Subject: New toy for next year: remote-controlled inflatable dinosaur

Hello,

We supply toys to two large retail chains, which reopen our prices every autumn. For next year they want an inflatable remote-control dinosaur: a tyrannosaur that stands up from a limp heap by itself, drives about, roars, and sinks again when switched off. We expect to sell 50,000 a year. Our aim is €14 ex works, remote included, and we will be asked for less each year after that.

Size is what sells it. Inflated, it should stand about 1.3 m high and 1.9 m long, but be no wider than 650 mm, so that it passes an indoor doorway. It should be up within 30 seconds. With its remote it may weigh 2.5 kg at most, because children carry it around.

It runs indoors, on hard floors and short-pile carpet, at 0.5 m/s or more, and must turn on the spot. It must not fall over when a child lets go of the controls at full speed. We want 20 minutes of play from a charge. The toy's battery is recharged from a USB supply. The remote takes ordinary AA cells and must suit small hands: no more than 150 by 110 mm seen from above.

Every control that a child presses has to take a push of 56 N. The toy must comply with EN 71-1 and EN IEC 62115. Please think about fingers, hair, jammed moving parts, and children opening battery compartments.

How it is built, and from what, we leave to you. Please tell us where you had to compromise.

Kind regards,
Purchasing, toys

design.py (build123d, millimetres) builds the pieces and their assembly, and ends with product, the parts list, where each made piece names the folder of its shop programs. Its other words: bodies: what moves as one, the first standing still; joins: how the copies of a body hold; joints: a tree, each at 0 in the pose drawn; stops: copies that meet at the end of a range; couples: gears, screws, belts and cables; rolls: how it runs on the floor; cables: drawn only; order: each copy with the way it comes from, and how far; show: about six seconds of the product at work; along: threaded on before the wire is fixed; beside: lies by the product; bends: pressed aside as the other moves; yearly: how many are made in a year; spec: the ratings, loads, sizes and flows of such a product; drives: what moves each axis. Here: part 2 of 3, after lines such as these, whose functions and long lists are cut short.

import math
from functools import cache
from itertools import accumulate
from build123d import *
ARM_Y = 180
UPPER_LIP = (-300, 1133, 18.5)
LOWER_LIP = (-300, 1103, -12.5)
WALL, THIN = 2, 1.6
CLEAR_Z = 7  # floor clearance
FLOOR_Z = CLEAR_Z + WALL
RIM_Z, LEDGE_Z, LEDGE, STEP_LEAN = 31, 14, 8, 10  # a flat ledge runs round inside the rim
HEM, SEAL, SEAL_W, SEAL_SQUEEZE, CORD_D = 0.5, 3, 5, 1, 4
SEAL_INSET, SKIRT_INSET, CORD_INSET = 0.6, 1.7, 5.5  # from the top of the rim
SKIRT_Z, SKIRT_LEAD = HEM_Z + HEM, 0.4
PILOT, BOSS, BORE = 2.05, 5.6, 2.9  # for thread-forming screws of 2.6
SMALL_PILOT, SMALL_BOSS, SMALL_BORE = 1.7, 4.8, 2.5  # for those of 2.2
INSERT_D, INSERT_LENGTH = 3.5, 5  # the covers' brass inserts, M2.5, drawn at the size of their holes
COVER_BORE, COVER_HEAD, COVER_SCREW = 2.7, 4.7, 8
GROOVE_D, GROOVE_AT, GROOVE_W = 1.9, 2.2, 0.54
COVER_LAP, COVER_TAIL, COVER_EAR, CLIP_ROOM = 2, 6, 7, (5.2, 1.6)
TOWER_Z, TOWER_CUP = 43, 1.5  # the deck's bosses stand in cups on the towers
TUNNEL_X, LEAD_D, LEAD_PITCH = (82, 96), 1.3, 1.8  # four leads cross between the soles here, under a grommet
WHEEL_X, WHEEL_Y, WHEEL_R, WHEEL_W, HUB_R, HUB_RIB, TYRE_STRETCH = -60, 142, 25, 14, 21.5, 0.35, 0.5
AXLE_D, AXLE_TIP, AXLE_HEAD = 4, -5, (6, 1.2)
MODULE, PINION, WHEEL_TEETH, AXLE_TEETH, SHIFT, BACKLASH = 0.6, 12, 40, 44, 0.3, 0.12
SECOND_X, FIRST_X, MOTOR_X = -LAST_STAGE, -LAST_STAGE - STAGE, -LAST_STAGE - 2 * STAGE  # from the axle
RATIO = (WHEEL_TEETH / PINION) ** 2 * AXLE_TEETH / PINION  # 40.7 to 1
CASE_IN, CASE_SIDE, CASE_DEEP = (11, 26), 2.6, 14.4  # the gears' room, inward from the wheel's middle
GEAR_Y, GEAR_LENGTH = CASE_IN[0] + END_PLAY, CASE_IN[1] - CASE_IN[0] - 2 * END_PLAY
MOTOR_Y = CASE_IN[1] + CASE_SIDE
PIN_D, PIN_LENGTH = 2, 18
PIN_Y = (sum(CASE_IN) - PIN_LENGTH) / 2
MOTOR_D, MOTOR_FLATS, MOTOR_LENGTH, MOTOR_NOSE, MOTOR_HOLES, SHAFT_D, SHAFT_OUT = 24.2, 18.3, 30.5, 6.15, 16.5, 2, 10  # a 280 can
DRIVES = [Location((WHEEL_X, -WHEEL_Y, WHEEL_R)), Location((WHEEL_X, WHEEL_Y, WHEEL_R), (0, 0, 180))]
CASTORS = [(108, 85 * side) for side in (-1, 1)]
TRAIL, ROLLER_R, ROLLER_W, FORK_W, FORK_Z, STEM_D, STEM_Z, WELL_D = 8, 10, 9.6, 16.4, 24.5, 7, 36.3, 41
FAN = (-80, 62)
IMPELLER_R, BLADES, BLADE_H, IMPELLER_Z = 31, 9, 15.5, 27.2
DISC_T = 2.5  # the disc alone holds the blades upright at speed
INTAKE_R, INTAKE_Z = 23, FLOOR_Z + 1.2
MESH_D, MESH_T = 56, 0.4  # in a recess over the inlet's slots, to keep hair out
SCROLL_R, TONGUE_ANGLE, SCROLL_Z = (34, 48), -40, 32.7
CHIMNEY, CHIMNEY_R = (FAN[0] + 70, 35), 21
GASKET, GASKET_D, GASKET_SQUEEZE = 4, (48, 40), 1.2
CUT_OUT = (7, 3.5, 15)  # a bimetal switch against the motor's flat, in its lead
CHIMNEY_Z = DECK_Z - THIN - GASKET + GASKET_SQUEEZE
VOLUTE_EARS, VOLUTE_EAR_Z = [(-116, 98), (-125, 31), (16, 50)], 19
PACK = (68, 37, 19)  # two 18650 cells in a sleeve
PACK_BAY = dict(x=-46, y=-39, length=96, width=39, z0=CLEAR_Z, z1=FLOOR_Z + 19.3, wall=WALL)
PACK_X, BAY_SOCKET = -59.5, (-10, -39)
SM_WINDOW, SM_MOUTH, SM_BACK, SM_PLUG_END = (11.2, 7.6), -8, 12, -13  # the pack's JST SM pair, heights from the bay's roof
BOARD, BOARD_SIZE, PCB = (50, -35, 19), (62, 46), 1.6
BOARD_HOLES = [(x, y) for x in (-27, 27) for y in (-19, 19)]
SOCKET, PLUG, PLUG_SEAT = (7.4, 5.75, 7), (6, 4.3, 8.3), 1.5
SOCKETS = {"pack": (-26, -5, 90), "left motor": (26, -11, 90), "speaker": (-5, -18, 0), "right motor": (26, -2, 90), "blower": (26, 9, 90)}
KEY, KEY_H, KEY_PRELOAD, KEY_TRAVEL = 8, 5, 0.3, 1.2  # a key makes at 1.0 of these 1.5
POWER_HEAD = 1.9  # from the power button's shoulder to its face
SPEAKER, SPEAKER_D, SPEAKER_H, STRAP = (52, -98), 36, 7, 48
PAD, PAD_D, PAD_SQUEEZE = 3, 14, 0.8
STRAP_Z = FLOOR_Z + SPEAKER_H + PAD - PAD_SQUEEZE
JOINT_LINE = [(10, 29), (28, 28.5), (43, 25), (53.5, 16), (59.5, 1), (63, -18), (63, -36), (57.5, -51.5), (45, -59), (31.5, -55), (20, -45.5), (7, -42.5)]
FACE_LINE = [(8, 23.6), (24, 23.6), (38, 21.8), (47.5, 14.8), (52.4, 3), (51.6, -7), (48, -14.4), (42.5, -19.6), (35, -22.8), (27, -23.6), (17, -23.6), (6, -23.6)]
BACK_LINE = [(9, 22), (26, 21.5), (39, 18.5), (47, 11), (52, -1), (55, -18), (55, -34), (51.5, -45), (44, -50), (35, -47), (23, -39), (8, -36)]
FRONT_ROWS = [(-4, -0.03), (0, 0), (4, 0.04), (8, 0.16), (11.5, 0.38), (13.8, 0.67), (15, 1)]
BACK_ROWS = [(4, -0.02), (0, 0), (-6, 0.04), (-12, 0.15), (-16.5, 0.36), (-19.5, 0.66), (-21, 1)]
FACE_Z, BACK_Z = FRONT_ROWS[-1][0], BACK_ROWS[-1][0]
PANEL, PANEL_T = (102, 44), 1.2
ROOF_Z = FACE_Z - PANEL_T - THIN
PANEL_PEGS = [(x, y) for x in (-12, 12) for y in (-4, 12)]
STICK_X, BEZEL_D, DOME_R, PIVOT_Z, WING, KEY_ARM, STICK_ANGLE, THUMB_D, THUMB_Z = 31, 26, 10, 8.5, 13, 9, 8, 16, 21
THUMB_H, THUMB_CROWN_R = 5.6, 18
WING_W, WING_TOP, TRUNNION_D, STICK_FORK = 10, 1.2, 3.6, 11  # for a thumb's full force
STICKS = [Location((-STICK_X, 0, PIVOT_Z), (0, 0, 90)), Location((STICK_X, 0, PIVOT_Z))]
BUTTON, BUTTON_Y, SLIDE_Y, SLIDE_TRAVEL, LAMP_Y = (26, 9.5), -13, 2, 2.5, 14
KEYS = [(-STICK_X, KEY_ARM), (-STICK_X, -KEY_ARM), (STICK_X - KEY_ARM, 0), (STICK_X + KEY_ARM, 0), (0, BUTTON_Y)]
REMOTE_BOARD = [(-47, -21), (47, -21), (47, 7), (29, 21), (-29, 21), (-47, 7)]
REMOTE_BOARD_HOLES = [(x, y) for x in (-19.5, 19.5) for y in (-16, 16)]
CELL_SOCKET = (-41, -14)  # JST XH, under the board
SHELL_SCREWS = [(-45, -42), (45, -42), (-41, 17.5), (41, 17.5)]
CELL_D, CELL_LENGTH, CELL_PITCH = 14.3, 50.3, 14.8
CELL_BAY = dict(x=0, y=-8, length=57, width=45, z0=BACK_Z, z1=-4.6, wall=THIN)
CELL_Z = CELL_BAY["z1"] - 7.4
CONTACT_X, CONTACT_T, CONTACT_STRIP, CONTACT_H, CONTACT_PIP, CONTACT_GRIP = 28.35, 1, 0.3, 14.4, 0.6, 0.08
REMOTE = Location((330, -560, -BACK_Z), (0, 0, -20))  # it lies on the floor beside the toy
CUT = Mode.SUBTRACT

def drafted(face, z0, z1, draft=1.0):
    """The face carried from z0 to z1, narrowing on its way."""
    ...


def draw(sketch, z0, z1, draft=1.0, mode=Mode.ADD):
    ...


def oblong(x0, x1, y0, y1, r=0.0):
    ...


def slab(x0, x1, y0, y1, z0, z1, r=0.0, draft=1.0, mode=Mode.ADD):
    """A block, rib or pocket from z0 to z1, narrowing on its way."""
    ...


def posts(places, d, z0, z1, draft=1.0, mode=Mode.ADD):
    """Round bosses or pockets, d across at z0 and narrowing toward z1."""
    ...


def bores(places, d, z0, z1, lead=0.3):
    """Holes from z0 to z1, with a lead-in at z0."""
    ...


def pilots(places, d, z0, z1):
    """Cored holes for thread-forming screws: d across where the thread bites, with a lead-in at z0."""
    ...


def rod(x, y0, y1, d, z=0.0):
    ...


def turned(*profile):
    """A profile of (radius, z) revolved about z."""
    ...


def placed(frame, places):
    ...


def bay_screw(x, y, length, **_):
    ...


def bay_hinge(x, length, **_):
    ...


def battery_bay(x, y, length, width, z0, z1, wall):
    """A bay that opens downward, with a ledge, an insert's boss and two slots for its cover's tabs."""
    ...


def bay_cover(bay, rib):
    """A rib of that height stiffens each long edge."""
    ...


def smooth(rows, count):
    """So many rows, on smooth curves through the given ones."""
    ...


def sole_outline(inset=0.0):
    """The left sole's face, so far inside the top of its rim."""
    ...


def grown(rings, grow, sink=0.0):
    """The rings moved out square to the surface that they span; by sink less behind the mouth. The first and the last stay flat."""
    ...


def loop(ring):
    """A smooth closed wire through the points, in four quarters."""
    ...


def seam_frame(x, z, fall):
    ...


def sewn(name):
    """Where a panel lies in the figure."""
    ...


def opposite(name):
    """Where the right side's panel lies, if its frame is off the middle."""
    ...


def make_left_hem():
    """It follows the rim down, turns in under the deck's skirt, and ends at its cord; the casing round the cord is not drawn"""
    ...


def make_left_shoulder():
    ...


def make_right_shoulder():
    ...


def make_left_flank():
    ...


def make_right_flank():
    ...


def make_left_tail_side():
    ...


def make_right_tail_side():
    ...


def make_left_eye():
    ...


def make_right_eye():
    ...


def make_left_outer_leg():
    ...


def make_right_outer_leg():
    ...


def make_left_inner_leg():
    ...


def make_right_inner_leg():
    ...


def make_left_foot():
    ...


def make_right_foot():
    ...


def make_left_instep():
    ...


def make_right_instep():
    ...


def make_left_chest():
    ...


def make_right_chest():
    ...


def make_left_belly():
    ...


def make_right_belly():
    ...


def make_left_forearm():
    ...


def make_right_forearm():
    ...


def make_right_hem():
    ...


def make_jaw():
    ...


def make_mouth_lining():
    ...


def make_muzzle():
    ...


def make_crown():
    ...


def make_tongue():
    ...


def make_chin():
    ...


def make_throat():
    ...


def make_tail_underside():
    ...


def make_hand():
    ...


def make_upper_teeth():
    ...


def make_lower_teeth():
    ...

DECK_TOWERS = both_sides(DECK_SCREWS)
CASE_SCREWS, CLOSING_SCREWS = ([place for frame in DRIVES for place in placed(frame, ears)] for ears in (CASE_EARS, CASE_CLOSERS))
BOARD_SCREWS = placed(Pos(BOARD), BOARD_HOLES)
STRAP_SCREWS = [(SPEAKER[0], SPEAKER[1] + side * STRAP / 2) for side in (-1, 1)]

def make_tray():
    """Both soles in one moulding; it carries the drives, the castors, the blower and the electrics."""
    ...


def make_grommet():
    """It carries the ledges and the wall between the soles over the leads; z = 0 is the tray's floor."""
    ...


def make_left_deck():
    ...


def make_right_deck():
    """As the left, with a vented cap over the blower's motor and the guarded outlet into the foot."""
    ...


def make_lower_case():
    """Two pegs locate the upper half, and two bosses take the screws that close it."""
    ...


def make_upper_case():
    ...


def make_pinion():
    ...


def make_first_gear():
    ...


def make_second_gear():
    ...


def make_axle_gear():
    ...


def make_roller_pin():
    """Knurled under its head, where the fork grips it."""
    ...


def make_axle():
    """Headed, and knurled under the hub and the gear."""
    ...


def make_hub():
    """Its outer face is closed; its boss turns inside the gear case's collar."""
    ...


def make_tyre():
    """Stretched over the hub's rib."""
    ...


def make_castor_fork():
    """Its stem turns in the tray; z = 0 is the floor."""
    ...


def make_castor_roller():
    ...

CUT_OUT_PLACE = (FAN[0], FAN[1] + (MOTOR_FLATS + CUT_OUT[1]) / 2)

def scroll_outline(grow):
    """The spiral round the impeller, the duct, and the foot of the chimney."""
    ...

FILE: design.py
def make_volute():
    """The blower's casing: the tray's floor closes it below, the motor stands on it, the chimney leads up to the deck."""
    top = SCROLL_Z + THIN
    holes = [(FAN[0] + side * MOTOR_HOLES / 2, FAN[1]) for side in (-1, 1)]
    with BuildPart() as part:
        draw(scroll_outline(THIN), FLOOR_Z, top, 0.7)
        posts([CHIMNEY], 2 * (CHIMNEY_R + THIN), top, CHIMNEY_Z, 0.7)
        posts(VOLUTE_EARS, 17, FLOOR_Z, FLOOR_Z + THIN)
        posts(VOLUTE_EARS, BOSS + 3.6, FLOOR_Z + THIN, VOLUTE_EAR_Z + THIN)
        (x, y), half, back = CUT_OUT_PLACE, CUT_OUT[0] / 2 + 0.1, CUT_OUT[1] / 2 + 0.05  # a pocket holds the cut-out to the motor
        slab(x - half - 1.4, x + half + 1.4, y - back + 0.3, y + back + 1.4, top, top + 6)
        slab(x - half - 0.1, x + half + 0.1, y - back, y + back + 0.1, top + 6, top, mode=CUT)
        draw(scroll_outline(0), FLOOR_Z, SCROLL_Z, 0.7, CUT)
        posts([CHIMNEY], 2 * CHIMNEY_R - 0.2, SCROLL_Z, CHIMNEY_Z, 0.7, CUT)
        posts(VOLUTE_EARS, BOSS + 0.5, FLOOR_Z, VOLUTE_EAR_Z, mode=CUT)
        posts(VOLUTE_EARS, BORE, VOLUTE_EAR_Z, VOLUTE_EAR_Z + THIN, 0, CUT)
        bores([FAN], MOTOR_NOSE + 0.1, top, SCROLL_Z)
        posts(holes, 2.3, top, SCROLL_Z, 0, CUT)
    return part.part


def make_impeller():
    """Blades that lean back hang from a disc; z = 0 is the disc's underside."""
    with BuildPart() as part:
        posts([(0, 0)], 2 * IMPELLER_R, 0, DISC_T, 2)
        with BuildSketch(mode=Mode.PRIVATE) as blades:
            with BuildLine(mode=Mode.PRIVATE) as camber:
                RadiusArc((15, 0), (25.5, -15), 26)
            with PolarLocations(0, BLADES):
                SlotArc(camber.line.edge(), 1.4)
        draw(blades.sketch, 0, -BLADE_H, 0.6)
        posts([(0, 0)], 5.6, 0, -4.5)
        posts([(0, 0)], 5.6, DISC_T, DISC_T + 2.2)
        bores([(0, 0)], SHAFT_D - 0.06, DISC_T + 2.2, -3.3)
    return part.part


def make_gasket():
    """Stuck under the right deck; the chimney's rim sinks into it."""
    with BuildPart() as part:
        with BuildSketch():
            Circle(GASKET_D[0] / 2)
            Circle(GASKET_D[1] / 2, mode=CUT)
        extrude(amount=GASKET)
    return part.part


def make_speaker_pad():
    with BuildPart() as part:
        with BuildSketch():
            Circle(PAD_D / 2)
        extrude(amount=PAD)
    return part.part


def make_speaker_strap():
    with BuildPart() as part:
        with BuildSketch(mode=Mode.PRIVATE) as outline:
            SlotCenterToCenter(STRAP, 9, rotation=90)
        draw(outline.sketch, 0, WALL, 2)
        bores([(0, -STRAP / 2), (0, STRAP / 2)], BORE, WALL, 0)
    return part.part


def make_pack_cover():
    return bay_cover(PACK_BAY, rib=5)


def make_power_button():
    """z = 0 is its shoulder, which lies on the tray's floor; its rim meets the board at the end of its travel."""
    rim, stem = BOARD[2] - FLOOR_Z - KEY_TRAVEL, BOARD[2] - FLOOR_Z - KEY_H + KEY_PRELOAD
    with BuildPart() as part:
        turned((0, -POWER_HEAD), (4.6, -POWER_HEAD), (4.95, -1.5), (5, 0), (7.5, 0), (7.38, rim), (6.25, rim), (6.1, 1.3), (3.9, 1.3), (3.7, -0.4), (1.7, -0.4), (1.55, stem), (0, stem))
    return part.part


def make_main_board():
    with BuildPart() as part:
        with BuildSketch():
            RectangleRounded(*BOARD_SIZE, 2)
            with Locations(*BOARD_HOLES):
                Circle(SMALL_BORE / 2, mode=CUT)
        extrude(amount=PCB)
    return part.part


# ---------------------------------------------------------------- the remote
def shell_body(rows, line, grow):
    """The pillow of one shell, from past the joint to its flat."""
    rings = []
    for z, come in smooth([(z, come * 15) for z, come in rows], 13):
        half = [Vector(a + (p - a) * come / 15, b + (q - b) * come / 15, z) for (a, b), (p, q) in zip(JOINT_LINE, line)]
        rings.append(half + [Vector(-p.X, p.Y, z) for p in half[::-1]])
    return Solid.make_loft([loop(ring) for ring in grown(rings, grow)])


def stadium(length, width, y=0.0):
    with BuildSketch(mode=Mode.PRIVATE) as outline:
        with Locations((0, y)):
            SlotOverall(length, width)
    return outline.sketch


def make_front_shell():
    """With the recess for the face panel, the sticks' bezels and forks, and the bosses of board and back."""
    centres, rock, seat = [(-STICK_X, 0), (STICK_X, 0)], math.radians(STICK_ANGLE), TRUNNION_D + 0.2
    with BuildPart() as room:
        add(shell_body(FRONT_ROWS, FACE_LINE, -THIN))
        split(bisect_by=Plane.XY.offset(ROOF_Z), keep=Keep.BOTTOM)
        posts(SHELL_SCREWS, SMALL_BOSS + 0.4, FACE_Z, -1.2, 0.6, CUT)
        posts(REMOTE_BOARD_HOLES, SMALL_BOSS + 0.3, FACE_Z, PCB, 0.6, CUT)
        for stick in STICKS:  # forks for the trunnions, and stops over the wings
            level = Location((stick.position.X, 0), stick.orientation.Z)
            for side in (-1, 1):
                add(level * drafted(oblong(-STICK_FORK / 2, STICK_FORK / 2, side * 12.6 - 1, side * 12.6 + 1), FACE_Z, PIVOT_Z - 3, 0.6), mode=CUT)
            posts(placed(level, [(-WING, 0), (WING, 0)]), 2.6, FACE_Z, PIVOT_Z + WING * math.sin(rock) + WING_TOP * math.cos(rock), mode=CUT)
            add(level * rod(0, -15, 15, seat, PIVOT_Z))
            add(level * drafted(oblong(-seat / 2 - 0.1, seat / 2 + 0.1, -15, 15), PIVOT_Z - 4, PIVOT_Z, 1.5))
    with BuildPart() as part:
        add(shell_body(FRONT_ROWS, FACE_LINE, 0))
        split(bisect_by=Plane.XY)
        with BuildSketch(mode=Mode.PRIVATE) as stub:  # on the top edge, blended into the shell
            add([oblong(-6.5, 6.5, 25, 34), oblong(-10.5, 10.5, 25, 28.4)])
            fillet(stub.vertices().group_by(Axis.Y)[1].group_by(lambda v: round(abs(v.X), 1))[0], 3.6)
        draw(stub.sketch, 0, 7, 3)
        slab(-7.2, 7.2, 32.4, 34.6, 0, 7.6, 0.8, 2)
        add(room.part, mode=CUT)
        slab(-4.8, 4.8, 29.4, 32.6, 0, 5.4, 0, 3, CUT)
        draw(stadium(PANEL[0] + 0.3, PANEL[1] + 0.3), FACE_Z, FACE_Z - PANEL_T, 2, CUT)
        posts(centres, BEZEL_D, FACE_Z - PANEL_T, FACE_Z + 0.8, 3)
        posts(centres, BEZEL_D - 2.8, FACE_Z + 0.8, FACE_Z - 1.6, 40, CUT)
        posts(centres, 2 * DOME_R - 0.7, ROOF_Z, FACE_Z, 0, CUT)
        draw(stadium(BUTTON[0] + 0.6, BUTTON[1] + 0.6, BUTTON_Y), ROOF_Z, FACE_Z, mode=CUT)
        slab(-5, 5, SLIDE_Y - 2.6, SLIDE_Y + 2.6, ROOF_Z, FACE_Z, 0.5, mode=CUT)
        bores([(0, LAMP_Y)], 3.4, ROOF_Z, FACE_Z)
        bores(PANEL_PEGS, 2, FACE_Z - PANEL_T, ROOF_Z)
        pilots(SHELL_SCREWS, SMALL_PILOT, 0, 7.5)
        pilots(REMOTE_BOARD_HOLES, SMALL_PILOT, PCB, ROOF_Z - 1)
    return part.part


CELL_ROWS = [CELL_BAY["y"] + k * CELL_PITCH for k in (-1, 0, 1)]
# Contacts: the end of the bay where each stands, and the cells that it spans.
TAGS = [(-1, CELL_ROWS[0]), (1, CELL_ROWS[2])]
LINKS = [(1, CELL_ROWS[0] + CELL_PITCH / 2), (-1, CELL_ROWS[1] + CELL_PITCH / 2)]


def make_back_shell():
    """With the cells' bay and the wells of its four screws."""
    with BuildPart() as room:
        add(shell_body(BACK_ROWS, BACK_LINE, -THIN))
        posts(SHELL_SCREWS, 8.2, BACK_Z, 0, 0.8, CUT)
    with BuildPart() as part:
        add(shell_body(BACK_ROWS, BACK_LINE, 0))
        split(bisect_by=Plane.XY, keep=Keep.BOTTOM)
        add(room.part, mode=CUT)
        posts(SHELL_SCREWS, SMALL_BOSS + 2.6, 0, 1.2, 2)  # cups that locate the front shell's bosses
        posts(SHELL_SCREWS, SMALL_BOSS + 0.5, 1.2, 0, 2, CUT)
        posts(SHELL_SCREWS, 5.2, BACK_Z, -THIN, 0.8, CUT)
        posts(SHELL_SCREWS, SMALL_BORE, -THIN, 0, 0, CUT)
        battery_bay(**CELL_BAY)
        for side in (-1, 1):  # the contacts are pressed in behind these ribs
            for y in (CELL_ROWS[0] - 6.4, CELL_ROWS[0] + CELL_PITCH / 2, CELL_ROWS[1] + CELL_PITCH / 2, CELL_ROWS[2] + 6.4):
                x = side * (CONTACT_X - CONTACT_T + CONTACT_GRIP - 0.7)
                slab(x - 0.7, x + 0.7, y - 1.5, y + 1.5, CELL_BAY["z1"], CELL_BAY["z1"] - 5, draft=0.6)
        for side, y in TAGS:
            x = side * (CONTACT_X - CONTACT_T / 2)
            slab(x - 0.6, x + 0.6, y - 1.7, y + 1.7, CELL_BAY["z1"], CELL_BAY["z1"] + THIN, draft=0, mode=CUT)
    return part.part


def make_face_panel():
    """z = 0 is its underside."""
    with BuildPart() as part:
        draw(stadium(*PANEL), 0, PANEL_T + 0.2, 3)
        posts(PANEL_PEGS, 1.9, 0, -1.8, 2)
        posts([(-STICK_X, 0), (STICK_X, 0)], BEZEL_D + 0.4, 0, PANEL_T + 0.2, mode=CUT)
        draw(stadium(BUTTON[0] + 1.2, BUTTON[1] + 1.2, BUTTON_Y), 0, PANEL_T + 0.2, mode=CUT)
        slab(-5, 5, SLIDE_Y - 2.6, SLIDE_Y + 2.6, 0, PANEL_T + 0.2, 0.5, mode=CUT)
        bores([(0, LAMP_Y)], 3.4, PANEL_T + 0.2, 0, lead=0.6)
    return part.part


def make_stick():
    """It rocks about y: its trunnions lie in the shell's forks, its feet on the board, its wings on two keys."""
    under, peg = PCB + KEY_H - KEY_PRELOAD - PIVOT_Z, THUMB_Z - PIVOT_Z
    with BuildPart() as part:
        Sphere(DOME_R, arc_size1=0, align=(Align.CENTER, Align.CENTER, Align.MIN))
        posts([(0, 0)], 6.6, DOME_R - 2, peg)
        slab(-1.8, 1.8, -1.8, 1.8, peg, peg + 3.4, 0.4, 0)
        Sphere(DOME_R - THIN, arc_size1=0, align=(Align.CENTER, Align.CENTER, Align.MIN), mode=CUT)
        posts([(0, 0)], 3.4, DOME_R - 3, peg - 1.2, mode=CUT)
        posts([(0, 0)], 2 * DOME_R + 1.2, 0, under)  # a rim that stiffens the dome
        posts([(0, 0)], 2 * (DOME_R - THIN) + 0.2, under, 0, mode=CUT)
        for side in (-1, 1):
            for z in (under, WING_TOP):
                slab(*sorted((side * (DOME_R - THIN + 0.2), side * WING)), -WING_W / 2, WING_W / 2, 0, z, 0.5)
            web = drafted(oblong(*sorted((side * 2.6, side * (DOME_R - 1))), -0.9, 0.9), DOME_R, under)
            add(web & Solid.make_sphere(DOME_R - 0.7))  # it ties the wing to the post
            add(rod(0, *sorted((side * (DOME_R - 1), side * 14)), TRUNNION_D))
            foot = rod(0, *sorted((side * 8, side * 11)), 2 * (PIVOT_Z - PCB - 0.25))
            add(foot & drafted(oblong(-8, 8, *sorted((side * 8.6, side * 10.3))), 0, -8))
    return part.part


def make_thumb_cap():
    """Cemented on the stick's square peg, so that no child pulls it off; two raised arrows on its crown show the way it moves."""
    def crown(grow):
        return Solid.make_sphere(THUMB_CROWN_R + grow, Plane((0, 0, THUMB_H - THUMB_CROWN_R), x_dir=(0, 0, -1), z_dir=(1, 0, 0)))

    with BuildPart() as part:
        posts([(0, 0)], THUMB_D, 0, THUMB_H + 1, 3)
        add(crown(0), mode=Mode.INTERSECT)
        fillet(part.faces().sort_by(Axis.Z)[-1].edges(), 1)
        with BuildSketch(mode=Mode.PRIVATE) as arrows:
            Polygon((1.3, -4), (6.8, 0), (1.3, 4), align=None)
            fillet(arrows.vertices(), 0.6)
            mirror(about=Plane.YZ)
        add([drafted(face, THUMB_H - 1.8, THUMB_H + 0.4, 3) & crown(0.35) for face in arrows.sketch.faces()])
        add(drafted(Face(Wire.make_circle(THUMB_D / 2 - 1.4)), 0, THUMB_H, 3) & crown(-1.4), mode=CUT)
        posts([(0, 0)], 7.2, THUMB_H - 1, 0)
        slab(-1.84, 1.84, -1.84, 1.84, 0, 3.7, 0.4, 0, CUT)
    return part.part


def make_air_button():
    """A push starts or stops the blower, a long one changes the speed; z = 0 is its flange, under the shell's roof. Two legs meet the board at the end of its travel."""
    top = FACE_Z + 1.2 - ROOF_Z
    with BuildPart() as part:
        draw(stadium(*BUTTON), 0, top)
        fillet(part.edges().group_by(Axis.Z)[-1], 0.8)
        draw(stadium(BUTTON[0] + 2.6, BUTTON[1] + 2.6), 0, -1.2)
        draw(stadium(BUTTON[0] - 2.6, BUTTON[1] - 2.6), -1.2, top - 1.4, mode=CUT)
        posts([(0, 0)], 3.2, top - 1.4, PCB + KEY_H - KEY_PRELOAD - ROOF_Z)
        posts([(-8, 0), (8, 0)], 2.4, top - 1.4, PCB + KEY_TRAVEL - ROOF_Z)
    return part.part


def make_cell_cover():
    return bay_cover(CELL_BAY, rib=3.2)


def make_remote_board():
    with BuildPart() as part:
        with BuildSketch():
            Polygon(*REMOTE_BOARD, align=None)
            with Locations(*REMOTE_BOARD_HOLES):
                Circle(SMALL_BORE / 2, mode=CUT)
        extrude(amount=PCB)
    return part.part


# ---------------------------------------------------------------- bought parts
TAG_X, TAG_LENGTH = 8, 4


def make_motor():
    """z = 0 is its face; the shaft points up."""
    with BuildPart() as part:
        posts([(0, 0)], MOTOR_D, 0, -MOTOR_LENGTH, 0)
        Box(MOTOR_D + 2, MOTOR_FLATS, 100, mode=Mode.INTERSECT)
        posts([(0, 0)], MOTOR_NOSE, 0, 1.8, 0)
        posts([(0, 0)], 10, -MOTOR_LENGTH, -MOTOR_LENGTH - 2.3, 0)
        for x in (-TAG_X, TAG_X):
            slab(x - 1, x + 1, -0.2, 0.2, -MOTOR_LENGTH, -MOTOR_LENGTH - TAG_LENGTH, draft=0)
        posts([(-MOTOR_HOLES / 2, 0), (MOTOR_HOLES / 2, 0)], 2, 0, -3.5, 0, CUT)
        posts([(0, 0)], SHAFT_D + 0.04, 2, -MOTOR_LENGTH - 1.1, 0, CUT)
    return part.part


def make_motor_shaft():
    with BuildPart() as part:
        turned((0, -MOTOR_LENGTH - 1), (SHAFT_D / 2, -MOTOR_LENGTH - 1), (SHAFT_D / 2, SHAFT_OUT - 0.3), (SHAFT_D / 2 - 0.3, SHAFT_OUT), (0, SHAFT_OUT))
    return part.part


def screw(d, length, head, pointed=True):
    """head: its profile, from the shank round to the axis. A cross recess is sunk in it."""
    tip = [(0.1 * d, -length), (d / 2, 0.8 * d - length)] if pointed else [(0.38 * d, -length), (d / 2, 0.12 * d - length)]
    top = head[-1][1]
    with BuildPart() as part:
        turned((0, -length), *tip, *head)
        for a, b in ((0.5 * d, 0.11 * d), (0.11 * d, 0.5 * d)):
            slab(-a, a, -b, b, top, top - 0.38 * d, draft=0, mode=CUT)
    return part.part


def pan_screw(d, length, across, high, pointed=True):
    return screw(d, length, [(d / 2, 0), (across / 2, 0), (across / 2, 0.58 * high), (across / 3, high), (0, high)], pointed)


def make_castor_screw():
    return screw(2.6, 8, [(1.3, 0), (5, 0), (5, 0.7), (2.45, 0.7), (2.45, 1.4), (1.65, 2.2), (0, 2.2)])


def make_cover_screw():
    r, start, end = 1.25, -GROOVE_AT, -GROOVE_AT - GROOVE_W
    groove = [(r, end), (GROOVE_D / 2, end), (GROOVE_D / 2, start), (r, start)]
    return screw(2 * r, COVER_SCREW, [*groove, (r, r - COVER_HEAD / 2), (COVER_HEAD / 2, 0), (0, 0)], pointed=False)


def make_cover_clip():
    with BuildPart() as part:
        with BuildSketch():
            Circle(2.25)
            Circle(GROOVE_D / 2, mode=CUT)
            add(oblong(0, 3, -0.85, 0.85), mode=CUT)
        extrude(amount=0.5)
    return part.part


def make_hem_cord():
    """Drawn up and knotted once the deck lies in the hem."""
    path = sole_outline(CORD_INSET).outer_wire()
    with BuildPart() as part:
        with BuildSketch(Plane(path @ 0, z_dir=path % 0)):
            Circle(CORD_D / 2)
        sweep(path=path)
    return part.part


def make_hem_seal():
    with BuildPart() as part:
        with BuildSketch():
            add(sole_outline(SEAL_INSET))
            add(sole_outline(SEAL_INSET + SEAL_W), mode=CUT)
        extrude(amount=SEAL / 2, both=True)
    return part.part


def make_inlet_mesh():
    """A plain disc; the weave is not drawn."""
    with BuildPart() as part:
        posts([(0, 0)], MESH_D, 0, MESH_T, 0)
    return part.part


def make_cut_out():
    with BuildPart() as part:
        slab(-CUT_OUT[0] / 2, CUT_OUT[0] / 2, -CUT_OUT[1] / 2, CUT_OUT[1] / 2, 0, CUT_OUT[2], 0.6, 0)
    return part.part


def make_insert():
    with BuildPart() as part:
        posts([(0, 0)], INSERT_D, 0, -INSERT_LENGTH, 0)
        posts([(0, 0)], 2.5, 0, -INSERT_LENGTH, 0, CUT)
    return part.part


def dowel(d, length):
    with BuildPart() as part:
        posts([(0, 0)], d, 0, length, 0)
        chamfer(part.edges().filter_by(GeomType.CIRCLE), d / 10)
    return part.part


def make_pack():
    with BuildPart() as part:
        with BuildSketch(Plane.YZ):
            SlotOverall(*PACK[1:])
        extrude(amount=PACK[0] / 2, both=True)
    return part.part


def make_socket():
    with BuildPart() as part:
        slab(-SOCKET[0] / 2, SOCKET[0] / 2, -SOCKET[1] / 2, SOCKET[1] / 2, 0, SOCKET[2], draft=0)
        slab(-PLUG[0] / 2, PLUG[0] / 2, 0.02 - PLUG[1] / 2, PLUG[1] / 2 - 0.02, PLUG_SEAT, SOCKET[2], draft=0, mode=CUT)
        slab(-0.8, 0.8, 0, SOCKET[1], 3, SOCKET[2], draft=0, mode=CUT)  # the key
    return part.part


def make_plug():
    """z = 0 is the foot of its socket."""
    with BuildPart() as part:
        slab(-PLUG[0] / 2, PLUG[0] / 2, -PLUG[1] / 2, PLUG[1] / 2, PLUG_SEAT, PLUG_SEAT + PLUG[2], draft=0)
        slab(-0.7, 0.7, 0, SOCKET[1] / 2, 3.2, PLUG_SEAT + PLUG[2], draft=0)
    return part.part


def make_pack_socket():
    """Its two sprung wings catch under the bay's roof, z = 0; the plug's latch catches its nose."""
    x, y = (size / 2 - 0.1 for size in SM_WINDOW)
    with BuildPart() as part:
        with BuildSketch(Plane.XZ):
            Polygon((0, SM_MOUTH), (x, SM_MOUTH), (x, -3), (x + 0.6, -0.1), (x, -0.1), (x, 1), (x - 0.7, 1), (x - 0.7, SM_MOUTH + 1.2), (0, SM_MOUTH + 1.2), align=None)
            mirror(about=Plane.YZ)
        extrude(amount=1.5, both=True)
        slab(-4, 4, -3, 3, SM_MOUTH, SM_BACK, draft=0)
        slab(-2, 2, -y, y, 0, THIN, draft=0)
        slab(-x - 1.1, x + 1.1, -2, 2, THIN, THIN + 1.2, draft=0)
        slab(-1.2, 1.2, -3.6, -3, -6.2, -5, draft=0)
        slab(-2.85, 2.85, -2.05, 2.05, SM_MOUTH, 0, draft=0, mode=CUT)
    return part.part


def make_pack_plug():
    """z = 0 is the bay's roof. A push on the latch's tail frees it."""
    with BuildPart() as part:
        with BuildSketch(Plane.YZ):
            Polygon((-2, -11), (-3.8, -11), (-3.8, SM_PLUG_END), (-4.6, SM_PLUG_END), (-4.6, -3.4), (-3.8, -3.4), (-3.1, -4.9), (-3.8, -4.9), (-3.8, -10), (-2, -10), align=None)
        extrude(amount=1.5, both=True)
        slab(-3.4, 3.4, -2.5, 2.5, SM_PLUG_END, SM_MOUTH, draft=0)
        slab(-2.8, 2.8, -2, 2, SM_MOUTH, -0.3, draft=0)
    return part.part


def make_speaker():
    with BuildPart() as part:
        turned((0, 2.4), (15, 0.8), (15, 0), (SPEAKER_D / 2, 0), (SPEAKER_D / 2, 3), (9, 3.6), (9, SPEAKER_H), (0, SPEAKER_H))
        for x in (-13, 13):
            slab(x - 1.5, x + 1.5, -2, 2, 3, 4, draft=0)  # solder tags
    return part.part


def make_key():
    """A silicone dome that springs back, with its contact inside."""
    with BuildPart() as part:
        slab(-KEY / 2, KEY / 2, -KEY / 2, KEY / 2, 0, 2, 0.5, 0)
        turned((0, 2), (3.2, 2), (2, 3.4), (2, KEY_H), (0, KEY_H))
    return part.part


def make_slide_switch():
    with BuildPart() as part:
        slab(-4.3, 4.3, -2.2, 2.2, 0, 4.7, draft=0)
        slab(-1.5 - SLIDE_TRAVEL / 2, 1.5 + SLIDE_TRAVEL / 2, -1.55, 1.55, 2, 4.7, draft=0, mode=CUT)
    return part.part


def make_slider():
    top = FACE_Z + 1 - PCB
    with BuildPart() as part:
        slab(-1.5, 1.5, -1.5, 1.5, 2, top - 4, draft=0)
        slab(-2.5, 2.5, -2.2, 2.2, top - 4, top, draft=0)
        for x in (-1.2, 0, 1.2):
            slab(x - 0.25, x + 0.25, -3, 3, top, top - 0.4, draft=0, mode=CUT)
    return part.part


def make_lamp():
    top = FACE_Z + 0.6 - PCB
    with BuildPart() as part:
        turned((0, 0), (2, 0), (2, top - 4.2), (1.5, top - 4.2), (1.5, top), (0, top))
        fillet(part.edges().sort_by(Axis.Z)[-1], 1.4)
    return part.part


def make_cell():
    with BuildPart() as part:
        r = CELL_D / 2
        turned((0, 0), (r - 0.4, 0), (r, 0.5), (r, 48.6), (r - 0.4, 49.1), (2.55, 49.1), (2.55, CELL_LENGTH), (0, CELL_LENGTH))
    return part.part


CELL_PLUS = CONTACT_X - CONTACT_T - CONTACT_PIP
SPRING_LENGTH = CONTACT_X - CONTACT_T + CELL_PLUS - CELL_LENGTH + 0.3  # drawn 0.3 into the cell that it presses


def contact(half, pips=(), springs=(), leg=False):
    """A plate with folded edges, facing up z; x runs toward the remote's face."""
    with BuildPart() as part:
        slab(-CONTACT_H / 2, CONTACT_H / 2, -half, half, 0, CONTACT_T, draft=0)
        slab(CONTACT_STRIP - CONTACT_H / 2, CONTACT_H / 2 - CONTACT_STRIP, -half, half, 0, CONTACT_T - CONTACT_STRIP, draft=0, mode=CUT)
        for y in pips:
            posts([(0, y)], 4, CONTACT_T, CONTACT_T + CONTACT_PIP, 30)
        for y in springs:
            posts([(0, y)], 7, CONTACT_T, CONTACT_T + SPRING_LENGTH, 20)
            posts([(0, y)], 5.8, CONTACT_T, CONTACT_T + SPRING_LENGTH, 20, CUT)
        if leg:
            slab(CONTACT_H / 2, CONTACT_H / 2 + 3.9, -1.5, 1.5, 0.3, 0.7, draft=0)
    return part.part


# ---------------------------------------------------------------- assembly
OVER = Rot(180, 0, 0)  # a screw that goes in from below
ACROSS = Rot(-90, 0, 0)  # z along a gear case's shafts
FAN_MOTOR = Pos(*FAN, SCROLL_Z + THIN) * OVER
DRIVE_MOTORS = [drive * Pos(MOTOR_X, MOTOR_Y, 0) * Rot(90, 0, 0) for drive in DRIVES]
SOCKET_PLACES = [Pos(BOARD) * Location((x, y, PCB), (0, 0, turn)) for x, y, turn in SOCKETS.values()] + [REMOTE * Pos(CELL_SOCKET) * Rot(0, 0, 90) * OVER]
PACK_SOCKET = Pos(*BAY_SOCKET, PACK_BAY["z1"])
BAYS = [(Location(), PACK_BAY), (REMOTE, CELL_BAY)]


def in_drives(x, y, piece):
    return [drive * Pos(x, y, 0) * ACROSS * piece for drive in DRIVES]


def at_end(side, y):
    """A contact against one end wall of the remote's bay."""
    return REMOTE * Plane((side * CONTACT_X, y, CELL_Z), x_dir=(0, 0, 1), z_dir=(-side, 0, 0)).location


if __name__ == "__main__":
    long_screw, base_screw, small_screw = pan_screw(2.6, 12, 4.9, 2.16), pan_screw(2.6, 10, 4.9, 2.16), pan_screw(2.2, 8, 4.2, 1.83)
    motor_screw, castor_screw, cover_screw = pan_screw(2, 4, 4, 1.6, pointed=False), make_castor_screw(), make_cover_screw()
    hand, lower_case, upper_case, motor, motor_shaft = make_hand(), make_lower_case(), make_upper_case(), make_motor(), make_motor_shaft()
    fork, roller, roller_pin, gear_pin = make_castor_fork(), make_castor_roller(), make_roller_pin(), dowel(PIN_D, PIN_LENGTH)
    socket, plug, key, stick, thumb_cap, cell = make_socket(), make_plug(), make_key(), make_stick(), make_thumb_cap(), make_cell()
    link = contact(12.5, pips=[-CELL_PITCH / 2], springs=[CELL_PITCH / 2])
    assembly = Compound(children=[
        Location() * make_tray(),  # Sole tray-1
        Location() * make_left_deck(),  # Left deck-1
        Location() * make_right_deck(),  # Right deck-1
        *[Pos(x, y, TOWER_Z - WALL) * OVER * base_screw for x, y in DECK_TOWERS],  # Deck screw
        *[drive * lower_case for drive in DRIVES],  # Lower gear case
        *[drive * upper_case for drive in DRIVES],  # Upper gear case
        *[Pos(x, y, WHEEL_R + WALL) * long_screw for x, y in CASE_SCREWS + CLOSING_SCREWS],  # Case screw
        *[place * motor for place in (*DRIVE_MOTORS, FAN_MOTOR)],  # Motor
        *[place * motor_shaft for place in (*DRIVE_MOTORS, FAN_MOTOR)],  # Motor shaft
        *in_drives(MOTOR_X, MOTOR_Y - 8.1, make_pinion()),  # Pinion
        *in_drives(FIRST_X, GEAR_Y, make_first_gear()),  # First gear
        *in_drives(SECOND_X, GEAR_Y, make_second_gear()),  # Second gear
        *in_drives(FIRST_X, PIN_Y, gear_pin) + in_drives(SECOND_X, PIN_Y, gear_pin),  # Gear pin
        *in_drives(0, GEAR_Y, make_axle_gear()),  # Axle gear
        *in_drives(0, AXLE_TIP, make_axle()),  # Axle
        *in_drives(0, 0, make_hub()),  # Hub
        *in_drives(0, 0, make_tyre()),  # Tyre
        *[Pos(x, y) * fork for x, y in CASTORS],  # Castor fork
        *[Pos(x + TRAIL, y, ROLLER_R) * ACROSS * roller for x, y in CASTORS],  # Castor roller
        *[Pos(x + TRAIL, y - 8, ROLLER_R) * ACROSS * roller_pin for x, y in CASTORS],  # Roller pin
        *[Pos(x, y, STEM_Z) * castor_screw for x, y in CASTORS],  # Castor screw
        Pos(*FAN, INTAKE_Z - MESH_T) * make_inlet_mesh(),  # Inlet mesh-1
        Location() * make_volute(),  # Volute-1
        Pos(*CUT_OUT_PLACE, SCROLL_Z + THIN) * make_cut_out(),  # Thermal cut-out-1
        Pos(*FAN, IMPELLER_Z) * make_impeller(),  # Impeller-1
        *[Pos(FAN[0] + side * MOTOR_HOLES / 2, FAN[1], SCROLL_Z) * OVER * motor_screw for side in (-1, 1)],  # Motor screw
        *[Pos(x, y, VOLUTE_EAR_Z + THIN) * base_screw for x, y in VOLUTE_EARS],  # Volute screw
        Pos(*CHIMNEY, CHIMNEY_Z - GASKET_SQUEEZE) * make_gasket(),  # Outlet gasket-1
        Pos(*SPEAKER, FLOOR_Z) * make_speaker(),  # Speaker-1
        Pos(*SPEAKER, FLOOR_Z + SPEAKER_H) * make_speaker_pad(),  # Speaker pad-1
        Pos(*SPEAKER, STRAP_Z) * make_speaker_strap(),  # Speaker strap-1
        *[Pos(x, y, STRAP_Z + WALL) * base_screw for x, y in STRAP_SCREWS],  # Strap screw
        Pos(BOARD) * make_main_board(),  # Main board-1
        *[Pos(x, y, BOARD[2] + PCB) * small_screw for x, y in BOARD_SCREWS],  # Board screw
        *[place * socket for place in SOCKET_PLACES],  # Socket
        *[place * plug for place in SOCKET_PLACES],  # Plug
        PACK_SOCKET * make_pack_socket(),  # Pack socket-1
        PACK_SOCKET * make_pack_plug(),  # Pack plug-1
        Pos(sum(TUNNEL_X) / 2, 0, FLOOR_Z) * make_grommet(),  # Lead grommet-1
        Pos(BOARD) * OVER * key,  # Power key-1
        Pos(*BOARD[:2], FLOOR_Z) * make_power_button(),  # Power button-1
        Pos(PACK_X, PACK_BAY["y"], FLOOR_Z + PACK[2] / 2) * make_pack(),  # Battery pack-1
        Pos(PACK_BAY["x"], PACK_BAY["y"], CLEAR_Z) * make_pack_cover(),  # Pack cover-1
        *[frame * Pos(*bay_screw(**bay), bay["z0"] + bay["wall"] + CLIP_ROOM[1]) * OVER * make_insert() for frame, bay in BAYS],  # Cover insert
        *[frame * Pos(*bay_screw(**bay), bay["z0"]) * OVER * cover_screw for frame, bay in BAYS],  # Cover screw
        *[frame * Pos(*bay_screw(**bay), bay["z0"] + GROOVE_AT) * make_cover_clip() for frame, bay in BAYS],  # Cover clip
        *[Pos(0, 0, LEDGE_Z + SEAL / 2) * side * make_hem_seal() for side in (Location(), OVER)],  # Hem seal
        *[Pos(0, 0, SKIRT_Z + CORD_D / 2) * side * make_hem_cord() for side in (Location(), OVER)],  # Hem cord
        Location() * make_left_hem(),  # Left hem-1
        Location() * make_right_hem(),  # Right hem-1
        sewn("foot") * make_left_foot(),  # Left foot-1
        sewn("foot") * make_right_foot(),  # Right foot-1
        sewn("instep") * make_left_instep(),  # Left instep-1
        sewn("instep") * make_right_instep(),  # Right instep-1
        sewn("outer leg") * make_left_outer_leg(),  # Left outer leg-1
        sewn("outer leg") * make_right_outer_leg(),  # Right outer leg-1
        sewn("inner leg") * make_left_inner_leg(),  # Left inner leg-1
        sewn("inner leg") * make_right_inner_leg(),  # Right inner leg-1
        sewn("flank") * make_left_flank(),  # Left flank-1
        sewn("flank") * make_right_flank(),  # Right flank-1
        sewn("shoulder") * make_left_shoulder(),  # Left shoulder-1
        sewn("shoulder") * make_right_shoulder(),  # Right shoulder-1
        sewn("tail side") * make_left_tail_side(),  # Left tail side-1
        sewn("tail side") * make_right_tail_side(),  # Right tail side-1
        sewn("forearm") * make_left_forearm(),  # Left forearm-1
        sewn("forearm") * make_right_forearm(),  # Right forearm-1
        sewn("eye") * make_left_eye(),  # Left eye-1
        opposite("eye") * make_right_eye(),  # Right eye-1
        sewn("belly") * make_left_belly(),  # Left belly-1
        sewn("belly") * make_right_belly(),  # Right belly-1
        sewn("chest") * make_left_chest(),  # Left chest-1
        sewn("chest") * make_right_chest(),  # Right chest-1
        sewn("tail underside") * make_tail_underside(),  # Tail underside-1
        sewn("throat") * make_throat(),  # Throat-1
        sewn("chin") * make_chin(),  # Chin-1
        sewn("jaw") * make_jaw(),  # Jaw-1
        sewn("mouth lining") * make_mouth_lining(),  # Mouth lining-1
        sewn("tongue") * make_tongue(),  # Tongue-1
        sewn("muzzle") * make_muzzle(),  # Muzzle-1
        sewn("crown") * make_crown(),  # Crown-1
        *[Pos(0, y, 0) * hand for y in (-ARM_Y, ARM_Y)],  # Hand
        seam_frame(*UPPER_LIP) * make_upper_teeth(),  # Upper teeth-1
        seam_frame(*LOWER_LIP) * make_lower_teeth(),  # Lower teeth-1
        REMOTE * make_front_shell(),  # Front shell-1
        REMOTE * make_back_shell(),  # Back shell-1
        *[REMOTE * Pos(x, y, -THIN) * OVER * small_screw for x, y in SHELL_SCREWS],  # Shell screw
        REMOTE * Pos(0, 0, FACE_Z - PANEL_T) * make_face_panel(),  # Face panel-1
        *[REMOTE * place * stick for place in STICKS],  # Stick
        *[REMOTE * place * Pos(0, 0, THUMB_Z - PIVOT_Z) * thumb_cap for place in STICKS],  # Thumb cap
        REMOTE * Pos(0, BUTTON_Y, ROOF_Z) * make_air_button(),  # Air button-1
        REMOTE * make_remote_board(),  # Remote board-1

        *[REMOTE * Pos(x, y, 0) * OVER * small_screw for x, y in REMOTE_BOARD_HOLES],  # Remote board screw
        *[REMOTE * Pos(x, y, PCB) * key for x, y in KEYS],  # Remote key
        REMOTE * Pos(0, SLIDE_Y, PCB) * make_slide_switch(),  # Slide switch-1
        REMOTE * Pos(SLIDE_TRAVEL / 2, SLIDE_Y, PCB) * make_slider(),  # Slider-1
        REMOTE * Pos(0, LAMP_Y, PCB) * make_lamp(),  # Lamp-1
        at_end(*TAGS[0]) * contact(6.5, springs=[0], leg=True),  # Minus contact-1
        at_end(*TAGS[1]) * contact(6.5, pips=[0], leg=True),  # Plus contact-1
        *[at_end(side, y) * Rot(0, 0, 90 - 90 * side) * link for side, y in LINKS],  # Link contact
        *[REMOTE * Pos(way * (CELL_PLUS - CELL_LENGTH), y, CELL_Z) * Rot(0, 90 * way, 0) * cell for way, y in zip((1, -1, 1), CELL_ROWS)],  # Cell
        REMOTE * Pos(CELL_BAY["x"], CELL_BAY["y"], BACK_Z) * make_cell_cover(),  # Cell cover-1
    ])


# ---------------------------------------------------------------- the product
GREEN, CREAM, BLACK, WHITE = "#3fa05c plastic", "#dcdfb9 plastic", "#1b1b1d plastic", "#f0efe8 plastic"
SIDES = ("Left", "Right")
UP, DOWN = [0, 0, 1], [0, 0, -1]


def made(material, finish, *names):
    return {name: {"folder": name.lower().replace(" ", "_"), "material": material, "finish": finish} for name in names}


def bought(what, *names, **more):
    return {name: {"bought": what, **more} for name in names}


def copies(name, count, first=1):
    return [f"{name}-{k}" for k in range(first, first + count)]


def put(what, way=None, travel=30, **more):
    return {"put": [what] if isinstance(what, str) else what, **({"from": way, "travel": travel} if way else {}), **more}


def spot(frame, x=0.0, y=0.0, z=0.0):
    return [round(v, 3) for v in (frame * Pos(x, y, z)).position]


def way_of(frame, x, y, z):
    return [round(a - b, 5) for a, b in zip((frame * Pos(x, y, z)).position, frame.position)]


def rolled_in(drive, x):
    """Each shaft goes into the case by itself: its wheel meets the pinion at x, and rolls on it down into the seats."""
    turn = {"at": spot(drive, x + MODULE * PINION / 2), "axis": way_of(drive, 0, -1, 0), "angle": 14}
    return {"turn": turn, "path": [way_of(drive, 1.4, 0, 0.5), way_of(drive, 0, 0, 30)]}


def own_thread(d, pitch, start, end):
    return [{"male": True, "d": d, "pitch": pitch, "from": [0, 0, start], "to": [0, 0, end]}]


def wire(colour, *points, d=LEAD_D):
    return {"d": d, "finish": f"{colour} plastic", "through": [["frame", list(at), list(way)] for at, way in points]}


def plug_end(index, pole):
    return spot(SOCKET_PLACES[index], 1.25 * pole, 0, PLUG_SEAT + PLUG[2])


def motor_tag(place, pole):
    return spot(place, TAG_X * pole, 0, -MOTOR_LENGTH - TAG_LENGTH)


def crossing(lane):
    """From the right foot under the grommet, and up behind the board."""
    x, z = sum(TUNNEL_X) / 2 + lane * LEAD_PITCH, FLOOR_Z + LEAD_D / 2 + 0.05
    return [((x, 28, 13), (0, -1, -0.3)), ((x, 11, z), (0, -1, 0)), ((x, -11, z), (0, -1, 0)), ((x, -23, 23), (0, -0.3, 1))]


MOTOR_NAME = "brushed DC motor, 280 can, 7.4 V, 12000 rpm, 6 W, 2 mm shaft with knurled end, with suppression capacitor"
SLIDE_NAME = "slide switch SS-12, 0.5 A, long lever"
bodies, joints, couples, drives, joins, groups, cables = {"frame": ["Sole tray-1"]}, [], [], [], [], [], []

for n, (side, drive) in enumerate(zip(("left", "right"), DRIVES), 1):
    shafts = {"wheel": (0, ["Axle", "Axle gear", "Hub", "Tyre"]), "second gear": (SECOND_X, ["Second gear"]), "first gear": (FIRST_X, ["First gear"]), "rotor": (MOTOR_X, ["Motor shaft", "Pinion"])}
    for name, (x, pieces) in shafts.items():
        bodies[f"{side} {name}"] = [f"{piece}-{n}" for piece in pieces]
        joints.append({"name": f"{side} {name}", "type": "hinge", "on": "frame", "moves": f"{side} {name}", "at": spot(drive, x, sum(CASE_IN) / 2), "axis": [0, -1, 0]})
    for fast, slow, count, pair in (("second gear", "wheel", AXLE_TEETH, ("Second gear", "Axle gear")), ("first gear", "second gear", WHEEL_TEETH, ("First gear", "Second gear")),
                                    ("rotor", "first gear", WHEEL_TEETH, ("Pinion", "First gear"))):
        couples.append({"follows": f"{side} {fast}", "drive": f"{side} {slow}", "ratio": -count / PINION, "between": [f"{piece}-{n}" for piece in pair]})
    # 3 mN m at 10000 rpm, and 4.1 mN m at the driver's limit of 0.83 A, through three stages of 90 %
    drives.append({"joint": f"{side} wheel", "by": [f"Motor-{n}", f"Motor shaft-{n}"], "rated": round(0.003 * RATIO * 0.73, 2), "peak": round(0.0041 * RATIO * 0.73, 2), "speed": round(60000 / RATIO, -1), "brake": False})
    joins += [[f"{a}-{n}", f"{b}-{n}", "press"] for a, b in (("Axle gear", "Axle"), ("Hub", "Axle"), ("Tyre", "Hub"), ("Pinion", "Motor shaft"))]
    out, back = way_of(drive, 0, -1, 0), way_of(drive, 0, 1, 0)
    groups += [{"group": f"{side} axle", "steps": [put(f"Axle-{n}"), put(f"Axle gear-{n}", out, 36)]},
               {"group": f"{side} wheel", "steps": [put(f"Hub-{n}"), put(f"Tyre-{n}", out, 16)]},
               {"group": f"{side} motor", "steps": [put([f"Motor-{n}", f"Motor shaft-{n}"]), put(f"Pinion-{n}", out, 10)]},
               {"group": f"{side} first gear", "steps": [put(f"First gear-{n}"), put(f"Gear pin-{n}", back, 20)]},
               {"group": f"{side} second gear", "steps": [put(f"Second gear-{n}"), put(f"Gear pin-{n + 2}", back, 20)]},
               {"group": f"{side} drive", "steps": [put(f"Lower gear case-{n}"), put(f"@{side} motor", UP), put(f"@{side} first gear", **rolled_in(drive, MOTOR_X)),
                                                    put(f"@{side} second gear", **rolled_in(drive, FIRST_X)), put(f"@{side} axle", **rolled_in(drive, SECOND_X)),
                                                    put(f"Upper gear case-{n}", UP), put(copies("Case screw", 2, first=len(CASE_SCREWS) + 2 * n - 1), UP),
                                                    put(f"@{side} wheel", out, 20)]}]

for n, (x, y) in enumerate(CASTORS, 1):
    bodies[f"castor {n}"], bodies[f"roller {n}"] = [f"Castor fork-{n}", f"Roller pin-{n}", f"Castor screw-{n}"], [f"Castor roller-{n}"]
    joints += [{"name": f"castor {n}", "type": "hinge", "on": "frame", "moves": f"castor {n}", "at": [x, y, (FORK_Z + STEM_Z) / 2], "axis": UP},
               {"name": f"roller {n}", "type": "hinge", "on": f"castor {n}", "moves": f"roller {n}", "at": [x + TRAIL, y, ROLLER_R], "axis": [0, -1, 0]}]
    joins.append([f"Roller pin-{n}", f"Castor fork-{n}", "press"])
    groups.append({"group": f"castor {n}", "steps": [put(f"Castor fork-{n}"), put(f"Castor roller-{n}", DOWN, 20), put(f"Roller pin-{n}", [0, 1, 0], 18)]})

for n, (name, place) in enumerate(zip(("drive stick", "steering stick"), STICKS), 1):
    bodies[name] = [f"Stick-{n}", f"Thumb cap-{n}"]
    joints.append({"name": name, "type": "hinge", "on": "frame", "moves": name, "at": spot(REMOTE * place), "axis": way_of(REMOTE * place, 0, 1, 0), "range": [-STICK_ANGLE, STICK_ANGLE]})
    joins.append([f"Thumb cap-{n}", f"Stick-{n}", "glue"])

# Every edge of the skin is sewn, down to the cords in its hems.
SEAMS = [("Jaw", "Mouth lining"), ("Mouth lining", "Muzzle"), ("Muzzle", "Jaw"), ("Crown", "Muzzle"), ("Mouth lining", "Tongue"), ("Upper teeth", "Muzzle"),
         ("Lower teeth", "Mouth lining"), ("Jaw", "Chin"), ("Chin", "Throat"), ("Jaw", "Throat")]
SEAMS += [(f"Left {name}", f"Right {name}") for name in ("shoulder", "flank", "tail side", "inner leg", "chest", "belly")]
for side in SIDES:
    SEAMS += [(f"{side} {a}", f"{side} {b}") for a, b in (
        ("shoulder", "flank"), ("flank", "tail side"), ("shoulder", "forearm"), ("flank", "outer leg"), ("shoulder", "outer leg"),
        ("shoulder", "chest"), ("shoulder", "belly"), ("chest", "belly"), ("outer leg", "belly"), ("inner leg", "belly"),
        ("outer leg", "inner leg"), ("outer leg", "foot"), ("inner leg", "instep"), ("foot", "instep"), ("foot", "hem"), ("instep", "hem"))]
    SEAMS += [(f"{side} {a}", b) for a, b in (("shoulder", "Jaw"), ("shoulder", "Throat"), ("chest", "Throat"), ("eye", "Crown"), ("tail side", "Tail underside"),
                                              ("flank", "Tail underside"), ("outer leg", "Tail underside"), ("inner leg", "Tail underside"))]

# Supply. Pack, 7.4 V (8.4 to 6.0), 3 A at most, behind its own protection and the board's fuse: plug and socket in the bay, two leads to J1.
#   It is taken out to be charged from the bought USB lead that lies in the box
#   7.4 V: left and right motor (one DRV8833, good down to 2.7 V, each bridge limited to 0.83 A; J2, and J4 under the grommet),
#          blower (1.2 A while it fills, held to 1.0 A while the wheels turn; its own fuse, a low-side switch and a shunt; J5 under the grommet, through the cut-out on the motor).
#          Jammed, the blower draws 3 A: the controller stops it after a second, and failing that its fuse trips within some seconds.
#          If it only drags, and heats slowly, the cut-out opens at 70 C.
#   3.3 V, 0.25 A, from the board's regulator: controller, 2.4 GHz receiver, power key, sound stage (0.2 W into the speaker on J3).
#   The power key wakes the controller or puts it to sleep. It ramps the wheels at 1 m/s2, half of what would lift the heels,
#   and stops them when the sticks are let go or the signal is lost. There are no brakes or encoders.
#   These duties are the controllers' programs, which are not written here
#   Remote: three AA cells, 4.5 V, 30 mA, two leads from the end contacts to a plug on its board, then a diode and the slide switch.
CUT_OUT_TOP = SCROLL_Z + THIN + CUT_OUT[2]
for pole, colour in ((-1, "red"), (1, "black")):
    x, y = BAY_SOCKET[0] + 1.25 * pole, BAY_SOCKET[1]
    lane = FAN[0] + TAG_X * pole
    from_tag = [(motor_tag(FAN_MOTOR, pole), UP), ((lane, FAN[1] + 6, 74.5), (0, 1, 0)), ((lane, FAN[1] + 12, 67.5), DOWN)]
    if colour == "red":
        cables.append(wire(colour, *from_tag, ((FAN[0] - 1.5, CUT_OUT_PLACE[1], CUT_OUT_TOP), DOWN)))
        from_blower = [((FAN[0] + 1.5, CUT_OUT_PLACE[1], CUT_OUT_TOP), UP), ((FAN[0] + 5, FAN[1] + 15, 56), (0.8, 0.6, 0)), ((FAN[0] + 11, FAN[1] + 16, 49), (0.3, 0, -1))]
    else:
        from_blower = [*from_tag, ((lane, FAN[1] + 12, 52), DOWN)]
    cables += [
        wire(colour, ((PACK_X + PACK[0] / 2, y + 14 + 1.25 * pole, 15), (1, 0, 0)), ((-7 + 1.25 * pole, y + 13 + 1.25 * pole, 13), (1, -0.6, -0.2)), ((x, y + 5, 10.4), (0, -1, 0)),
             (spot(PACK_SOCKET, 1.25 * pole, 0, SM_PLUG_END), UP)),
        wire(colour, (spot(PACK_SOCKET, 1.25 * pole, 0, SM_BACK), UP), ((8, y - 0.5 + 1.25 * pole, 47 - pole), (1, 0, 0)), (plug_end(0, pole), DOWN)),
        wire(colour, (motor_tag(DRIVE_MOTORS[0], pole), (0, 1, 0)), ((-96 + 8 * pole, -69 - 1.5 * pole, 36), (1, 0, 0.3)), ((20, -63 - 1.5 * pole, 43), (1, 0.1, 0)),
             ((62, -52 - 1.5 * pole, 43), (1, 0.4, 0)), (plug_end(1, pole), DOWN)),
        wire(colour, ((SPEAKER[0] + 13 * pole, SPEAKER[1], FLOOR_Z + 4), UP), ((SPEAKER[0] - 4 + 4 * pole, -72, 38), (0, 1, 0)), (plug_end(2, pole), DOWN)),
        wire(colour, (motor_tag(DRIVE_MOTORS[1], pole), (0, -1, 0)), ((-2 - 6 * pole, 68 - 1.5 * pole, 28), (1, -0.3, 0.1)), ((30, 62 - 1.5 * pole, 29), (1, -0.2, 0)),
             ((72, 50 + 2 * pole, 22), (1, -0.8, -0.2)), *crossing(pole / 2 - 1), ((86, -37 + 1.25 * pole, 42), (-0.8, -0.6, 0)), (plug_end(3, pole), DOWN)),
        wire(colour, *from_blower, ((FAN[0] + 24, FAN[1] + 12, 41 + 1.5 * pole), (1, -0.1, 0)), ((20, 65, 38 + 1.5 * pole), (1, -0.1, 0)), ((70, 56, 30 + 1.5 * pole), (1, -0.5, -0.3)),
             *crossing(pole / 2 + 1), ((86, -26 + 1.25 * pole, 40 + pole), (-1, 0, 0)), (plug_end(4, pole), DOWN))]

# The remote's leads are soldered to the contacts before these go in, and lie in loops that let the shells be laid open side by side.
LOOPS = [[((-36, -32, -3), (-1, -0.3, -0.2)), ((-53, -28, -5), (-0.3, 1, 0)), ((-54, -8, -6), (0, 1, 0)), ((-47, 0, -9), (1, 0, -0.3)), ((-41, -7, -14), (0, -1, 0))],
         [((34, -2, -3), (0, -1, 0)), ((34, -28, -3), (0, -1, 0)), ((22, -37, -3), (-1, 0, 0)), ((-25, -37, -5), (-1, 0, -0.1)), ((-38, -31, -10), (-0.5, 1, -0.4)), ((-41, -21, -14), (0, 1, 0))]]
for (side, y), points, pole, colour in zip(TAGS, LOOPS, (1, -1), ("black", "red")):
    start = ((side * (CONTACT_X - CONTACT_T / 2 + 0.2), y, -1.5), (side, -0.5, 0))
    cables.append(wire(colour, *[(spot(REMOTE, *at), way_of(REMOTE, *way)) for at, way in (start, *points)], (plug_end(len(SOCKETS), pole), UP), d=1))


def hooked_cover(frame, bay):
    """Its tabs go in first, then it swings shut as its screw is driven."""
    hinge = spot(frame, bay_hinge(**bay), bay["y"], bay["z0"] + bay["wall"])
    return {"turn": {"at": hinge, "axis": way_of(frame, 0, 1, 0), "angle": 14}, "path": [way_of(frame, 4, 0, -1), way_of(frame, 0, 0, -20)]}


LEFT, RIGHT, AHEAD = [0, -1, 0], [0, 1, 0], [-1, 0, 0]
product = {
    "name": "Inflatable radio-controlled tyrannosaur",
    "yearly": 50000,
    "pieces": {
        **made("ABS", BLACK, "Sole tray", "Left deck", "Right deck", "Lower gear case", "Upper gear case", "Volute", "Speaker strap", "Pack cover", "Power button",
               "Front shell", "Back shell", "Stick", "Thumb cap", "Cell cover"),
        **made("ABS", "#a3a3a3 plastic", "Face panel", "Air button"),
        **made("acetal (POM)", WHITE, "Pinion", "Second gear", "Castor fork"),
        **made("PA6", WHITE, "First gear", "Axle gear", "Castor roller"),
        **made("PA6", BLACK, "Hub", "Impeller"),
        **made("TPE", "black rubber", "Tyre", "Lead grommet"),
        **made("foam", "dark grey foam", "Outlet gasket", "Speaker pad"),
        **made("cold-heading steel C10C", "zinc steel", "Axle", "Roller pin"),
        **made("FR4", "green plastic", "Main board", "Remote board"),
        **made("fabric", GREEN, "Crown", "Muzzle", "Jaw", *[f"{side} {name}" for side in SIDES for name in ("shoulder", "flank", "tail side", "outer leg", "inner leg", "foot", "instep", "hem", "forearm")]),
        **made("fabric", CREAM, "Chin", "Throat", "Tail underside", "Hand", *[f"{side} {name}" for side in SIDES for name in ("chest", "belly")]),
        **made("fabric", "#f08a1c plastic", "Mouth lining"),
        **made("fabric", "#e3172b plastic", "Tongue"),
        **made("fabric", "#0f3556 plastic", "Left eye", "Right eye"),
        **made("felt", "#ffffff plastic", "Upper teeth", "Lower teeth"),
        **bought("TAPPING 2.6x12", "Case screw"),
        **bought("TAPPING 2.6x10", "Deck screw", "Volute screw", "Strap screw"),
        **bought("TAPPING 2.2x8", "Board screw", "Shell screw", "Remote board screw"),
        **bought("ISO7045 M2x4", "Motor screw"),  # with a locking patch
        **bought("flange-head tapping screw 2.6x8", "Castor screw", material="steel", finish="zinc steel", threads=own_thread(2.6, -1.17, 0, -8)),
        **bought("captive countersunk screw M2.5x8, cross recess, grooved for its clip", "Cover screw", material="steel", finish="zinc steel", threads=own_thread(2.5, 0.45, -GROOVE_AT - GROOVE_W, -COVER_SCREW)),
        **bought("DIN6799 1.9", "Cover clip"),
        **bought("braided polyester drawcord 4 mm", "Hem cord", finish=WHITE, material="fabric", grams=7),
        **bought("self-adhesive EPDM foam tape 5 x 3, soft", "Hem seal", finish="dark grey foam", material="foam", grams=1.5),
        **bought("woven nylon mesh, 0.5 mm openings, 0.2 mm thread, cut to a 56 mm disc", "Inlet mesh", finish=BLACK, material="PA6", grams=0.3),
        **bought("bimetal thermal cut-out KSD9700, opens at 70 C, 5 A, insulated case", "Thermal cut-out", finish=WHITE, grams=1.5),
        **bought("INSERT M2.5x5", "Cover insert"),
        **bought("ISO2338 2x18", "Gear pin"),
        **bought(MOTOR_NAME, "Motor", finish="zinc steel", material="steel", grams=43,
                 threads=[{"male": False, "d": 2, "pitch": 0.4, "from": [side * MOTOR_HOLES / 2, 0, 0], "to": [side * MOTOR_HOLES / 2, 0, -3.5]} for side in (-1, 1)]),
        **bought(MOTOR_NAME, "Motor shaft", finish="steel", material="steel", grams=1),
        **bought("Li-ion battery pack 7.4 V 1200 mAh, two 18650 cells, with protection circuit and thermistor", "Battery pack", finish="#8fb6dc plastic", grams=88),
        **bought("JST XH socket, 2 poles, 3 A", "Socket", finish=WHITE, material="PA6", grams=0.3),
        **bought("JST XH plug, 2 poles, 3 A", "Plug", finish=WHITE, material="PA6", grams=0.3),
        # The sizes of this pair's wings and latch are approximate
        **bought("JST SM socket with panel lock, 2 poles, 3 A", "Pack socket", finish=BLACK, material="PA6", grams=0.9),
        **bought("JST SM plug with latch, 2 poles, 3 A", "Pack plug", finish=BLACK, material="PA6", grams=0.5),
        **bought("speaker 36 mm, 8 ohm, 0.5 W", "Speaker", finish="zinc steel", grams=9),
        **bought("silicone dome key switch 8x8x5, makes at 1 mm, 50 mA", "Power key", "Remote key", finish="grey rubber", material="silicone", grams=0.3),
        **bought(SLIDE_NAME, "Slide switch", finish="zinc steel", grams=0.5),
        **bought(SLIDE_NAME, "Slider", finish=BLACK, grams=0.2),
        **bought("red LED 3 mm, 2 V, 5 mA, on a spacer", "Lamp", finish="#e02010 plastic", grams=0.3),
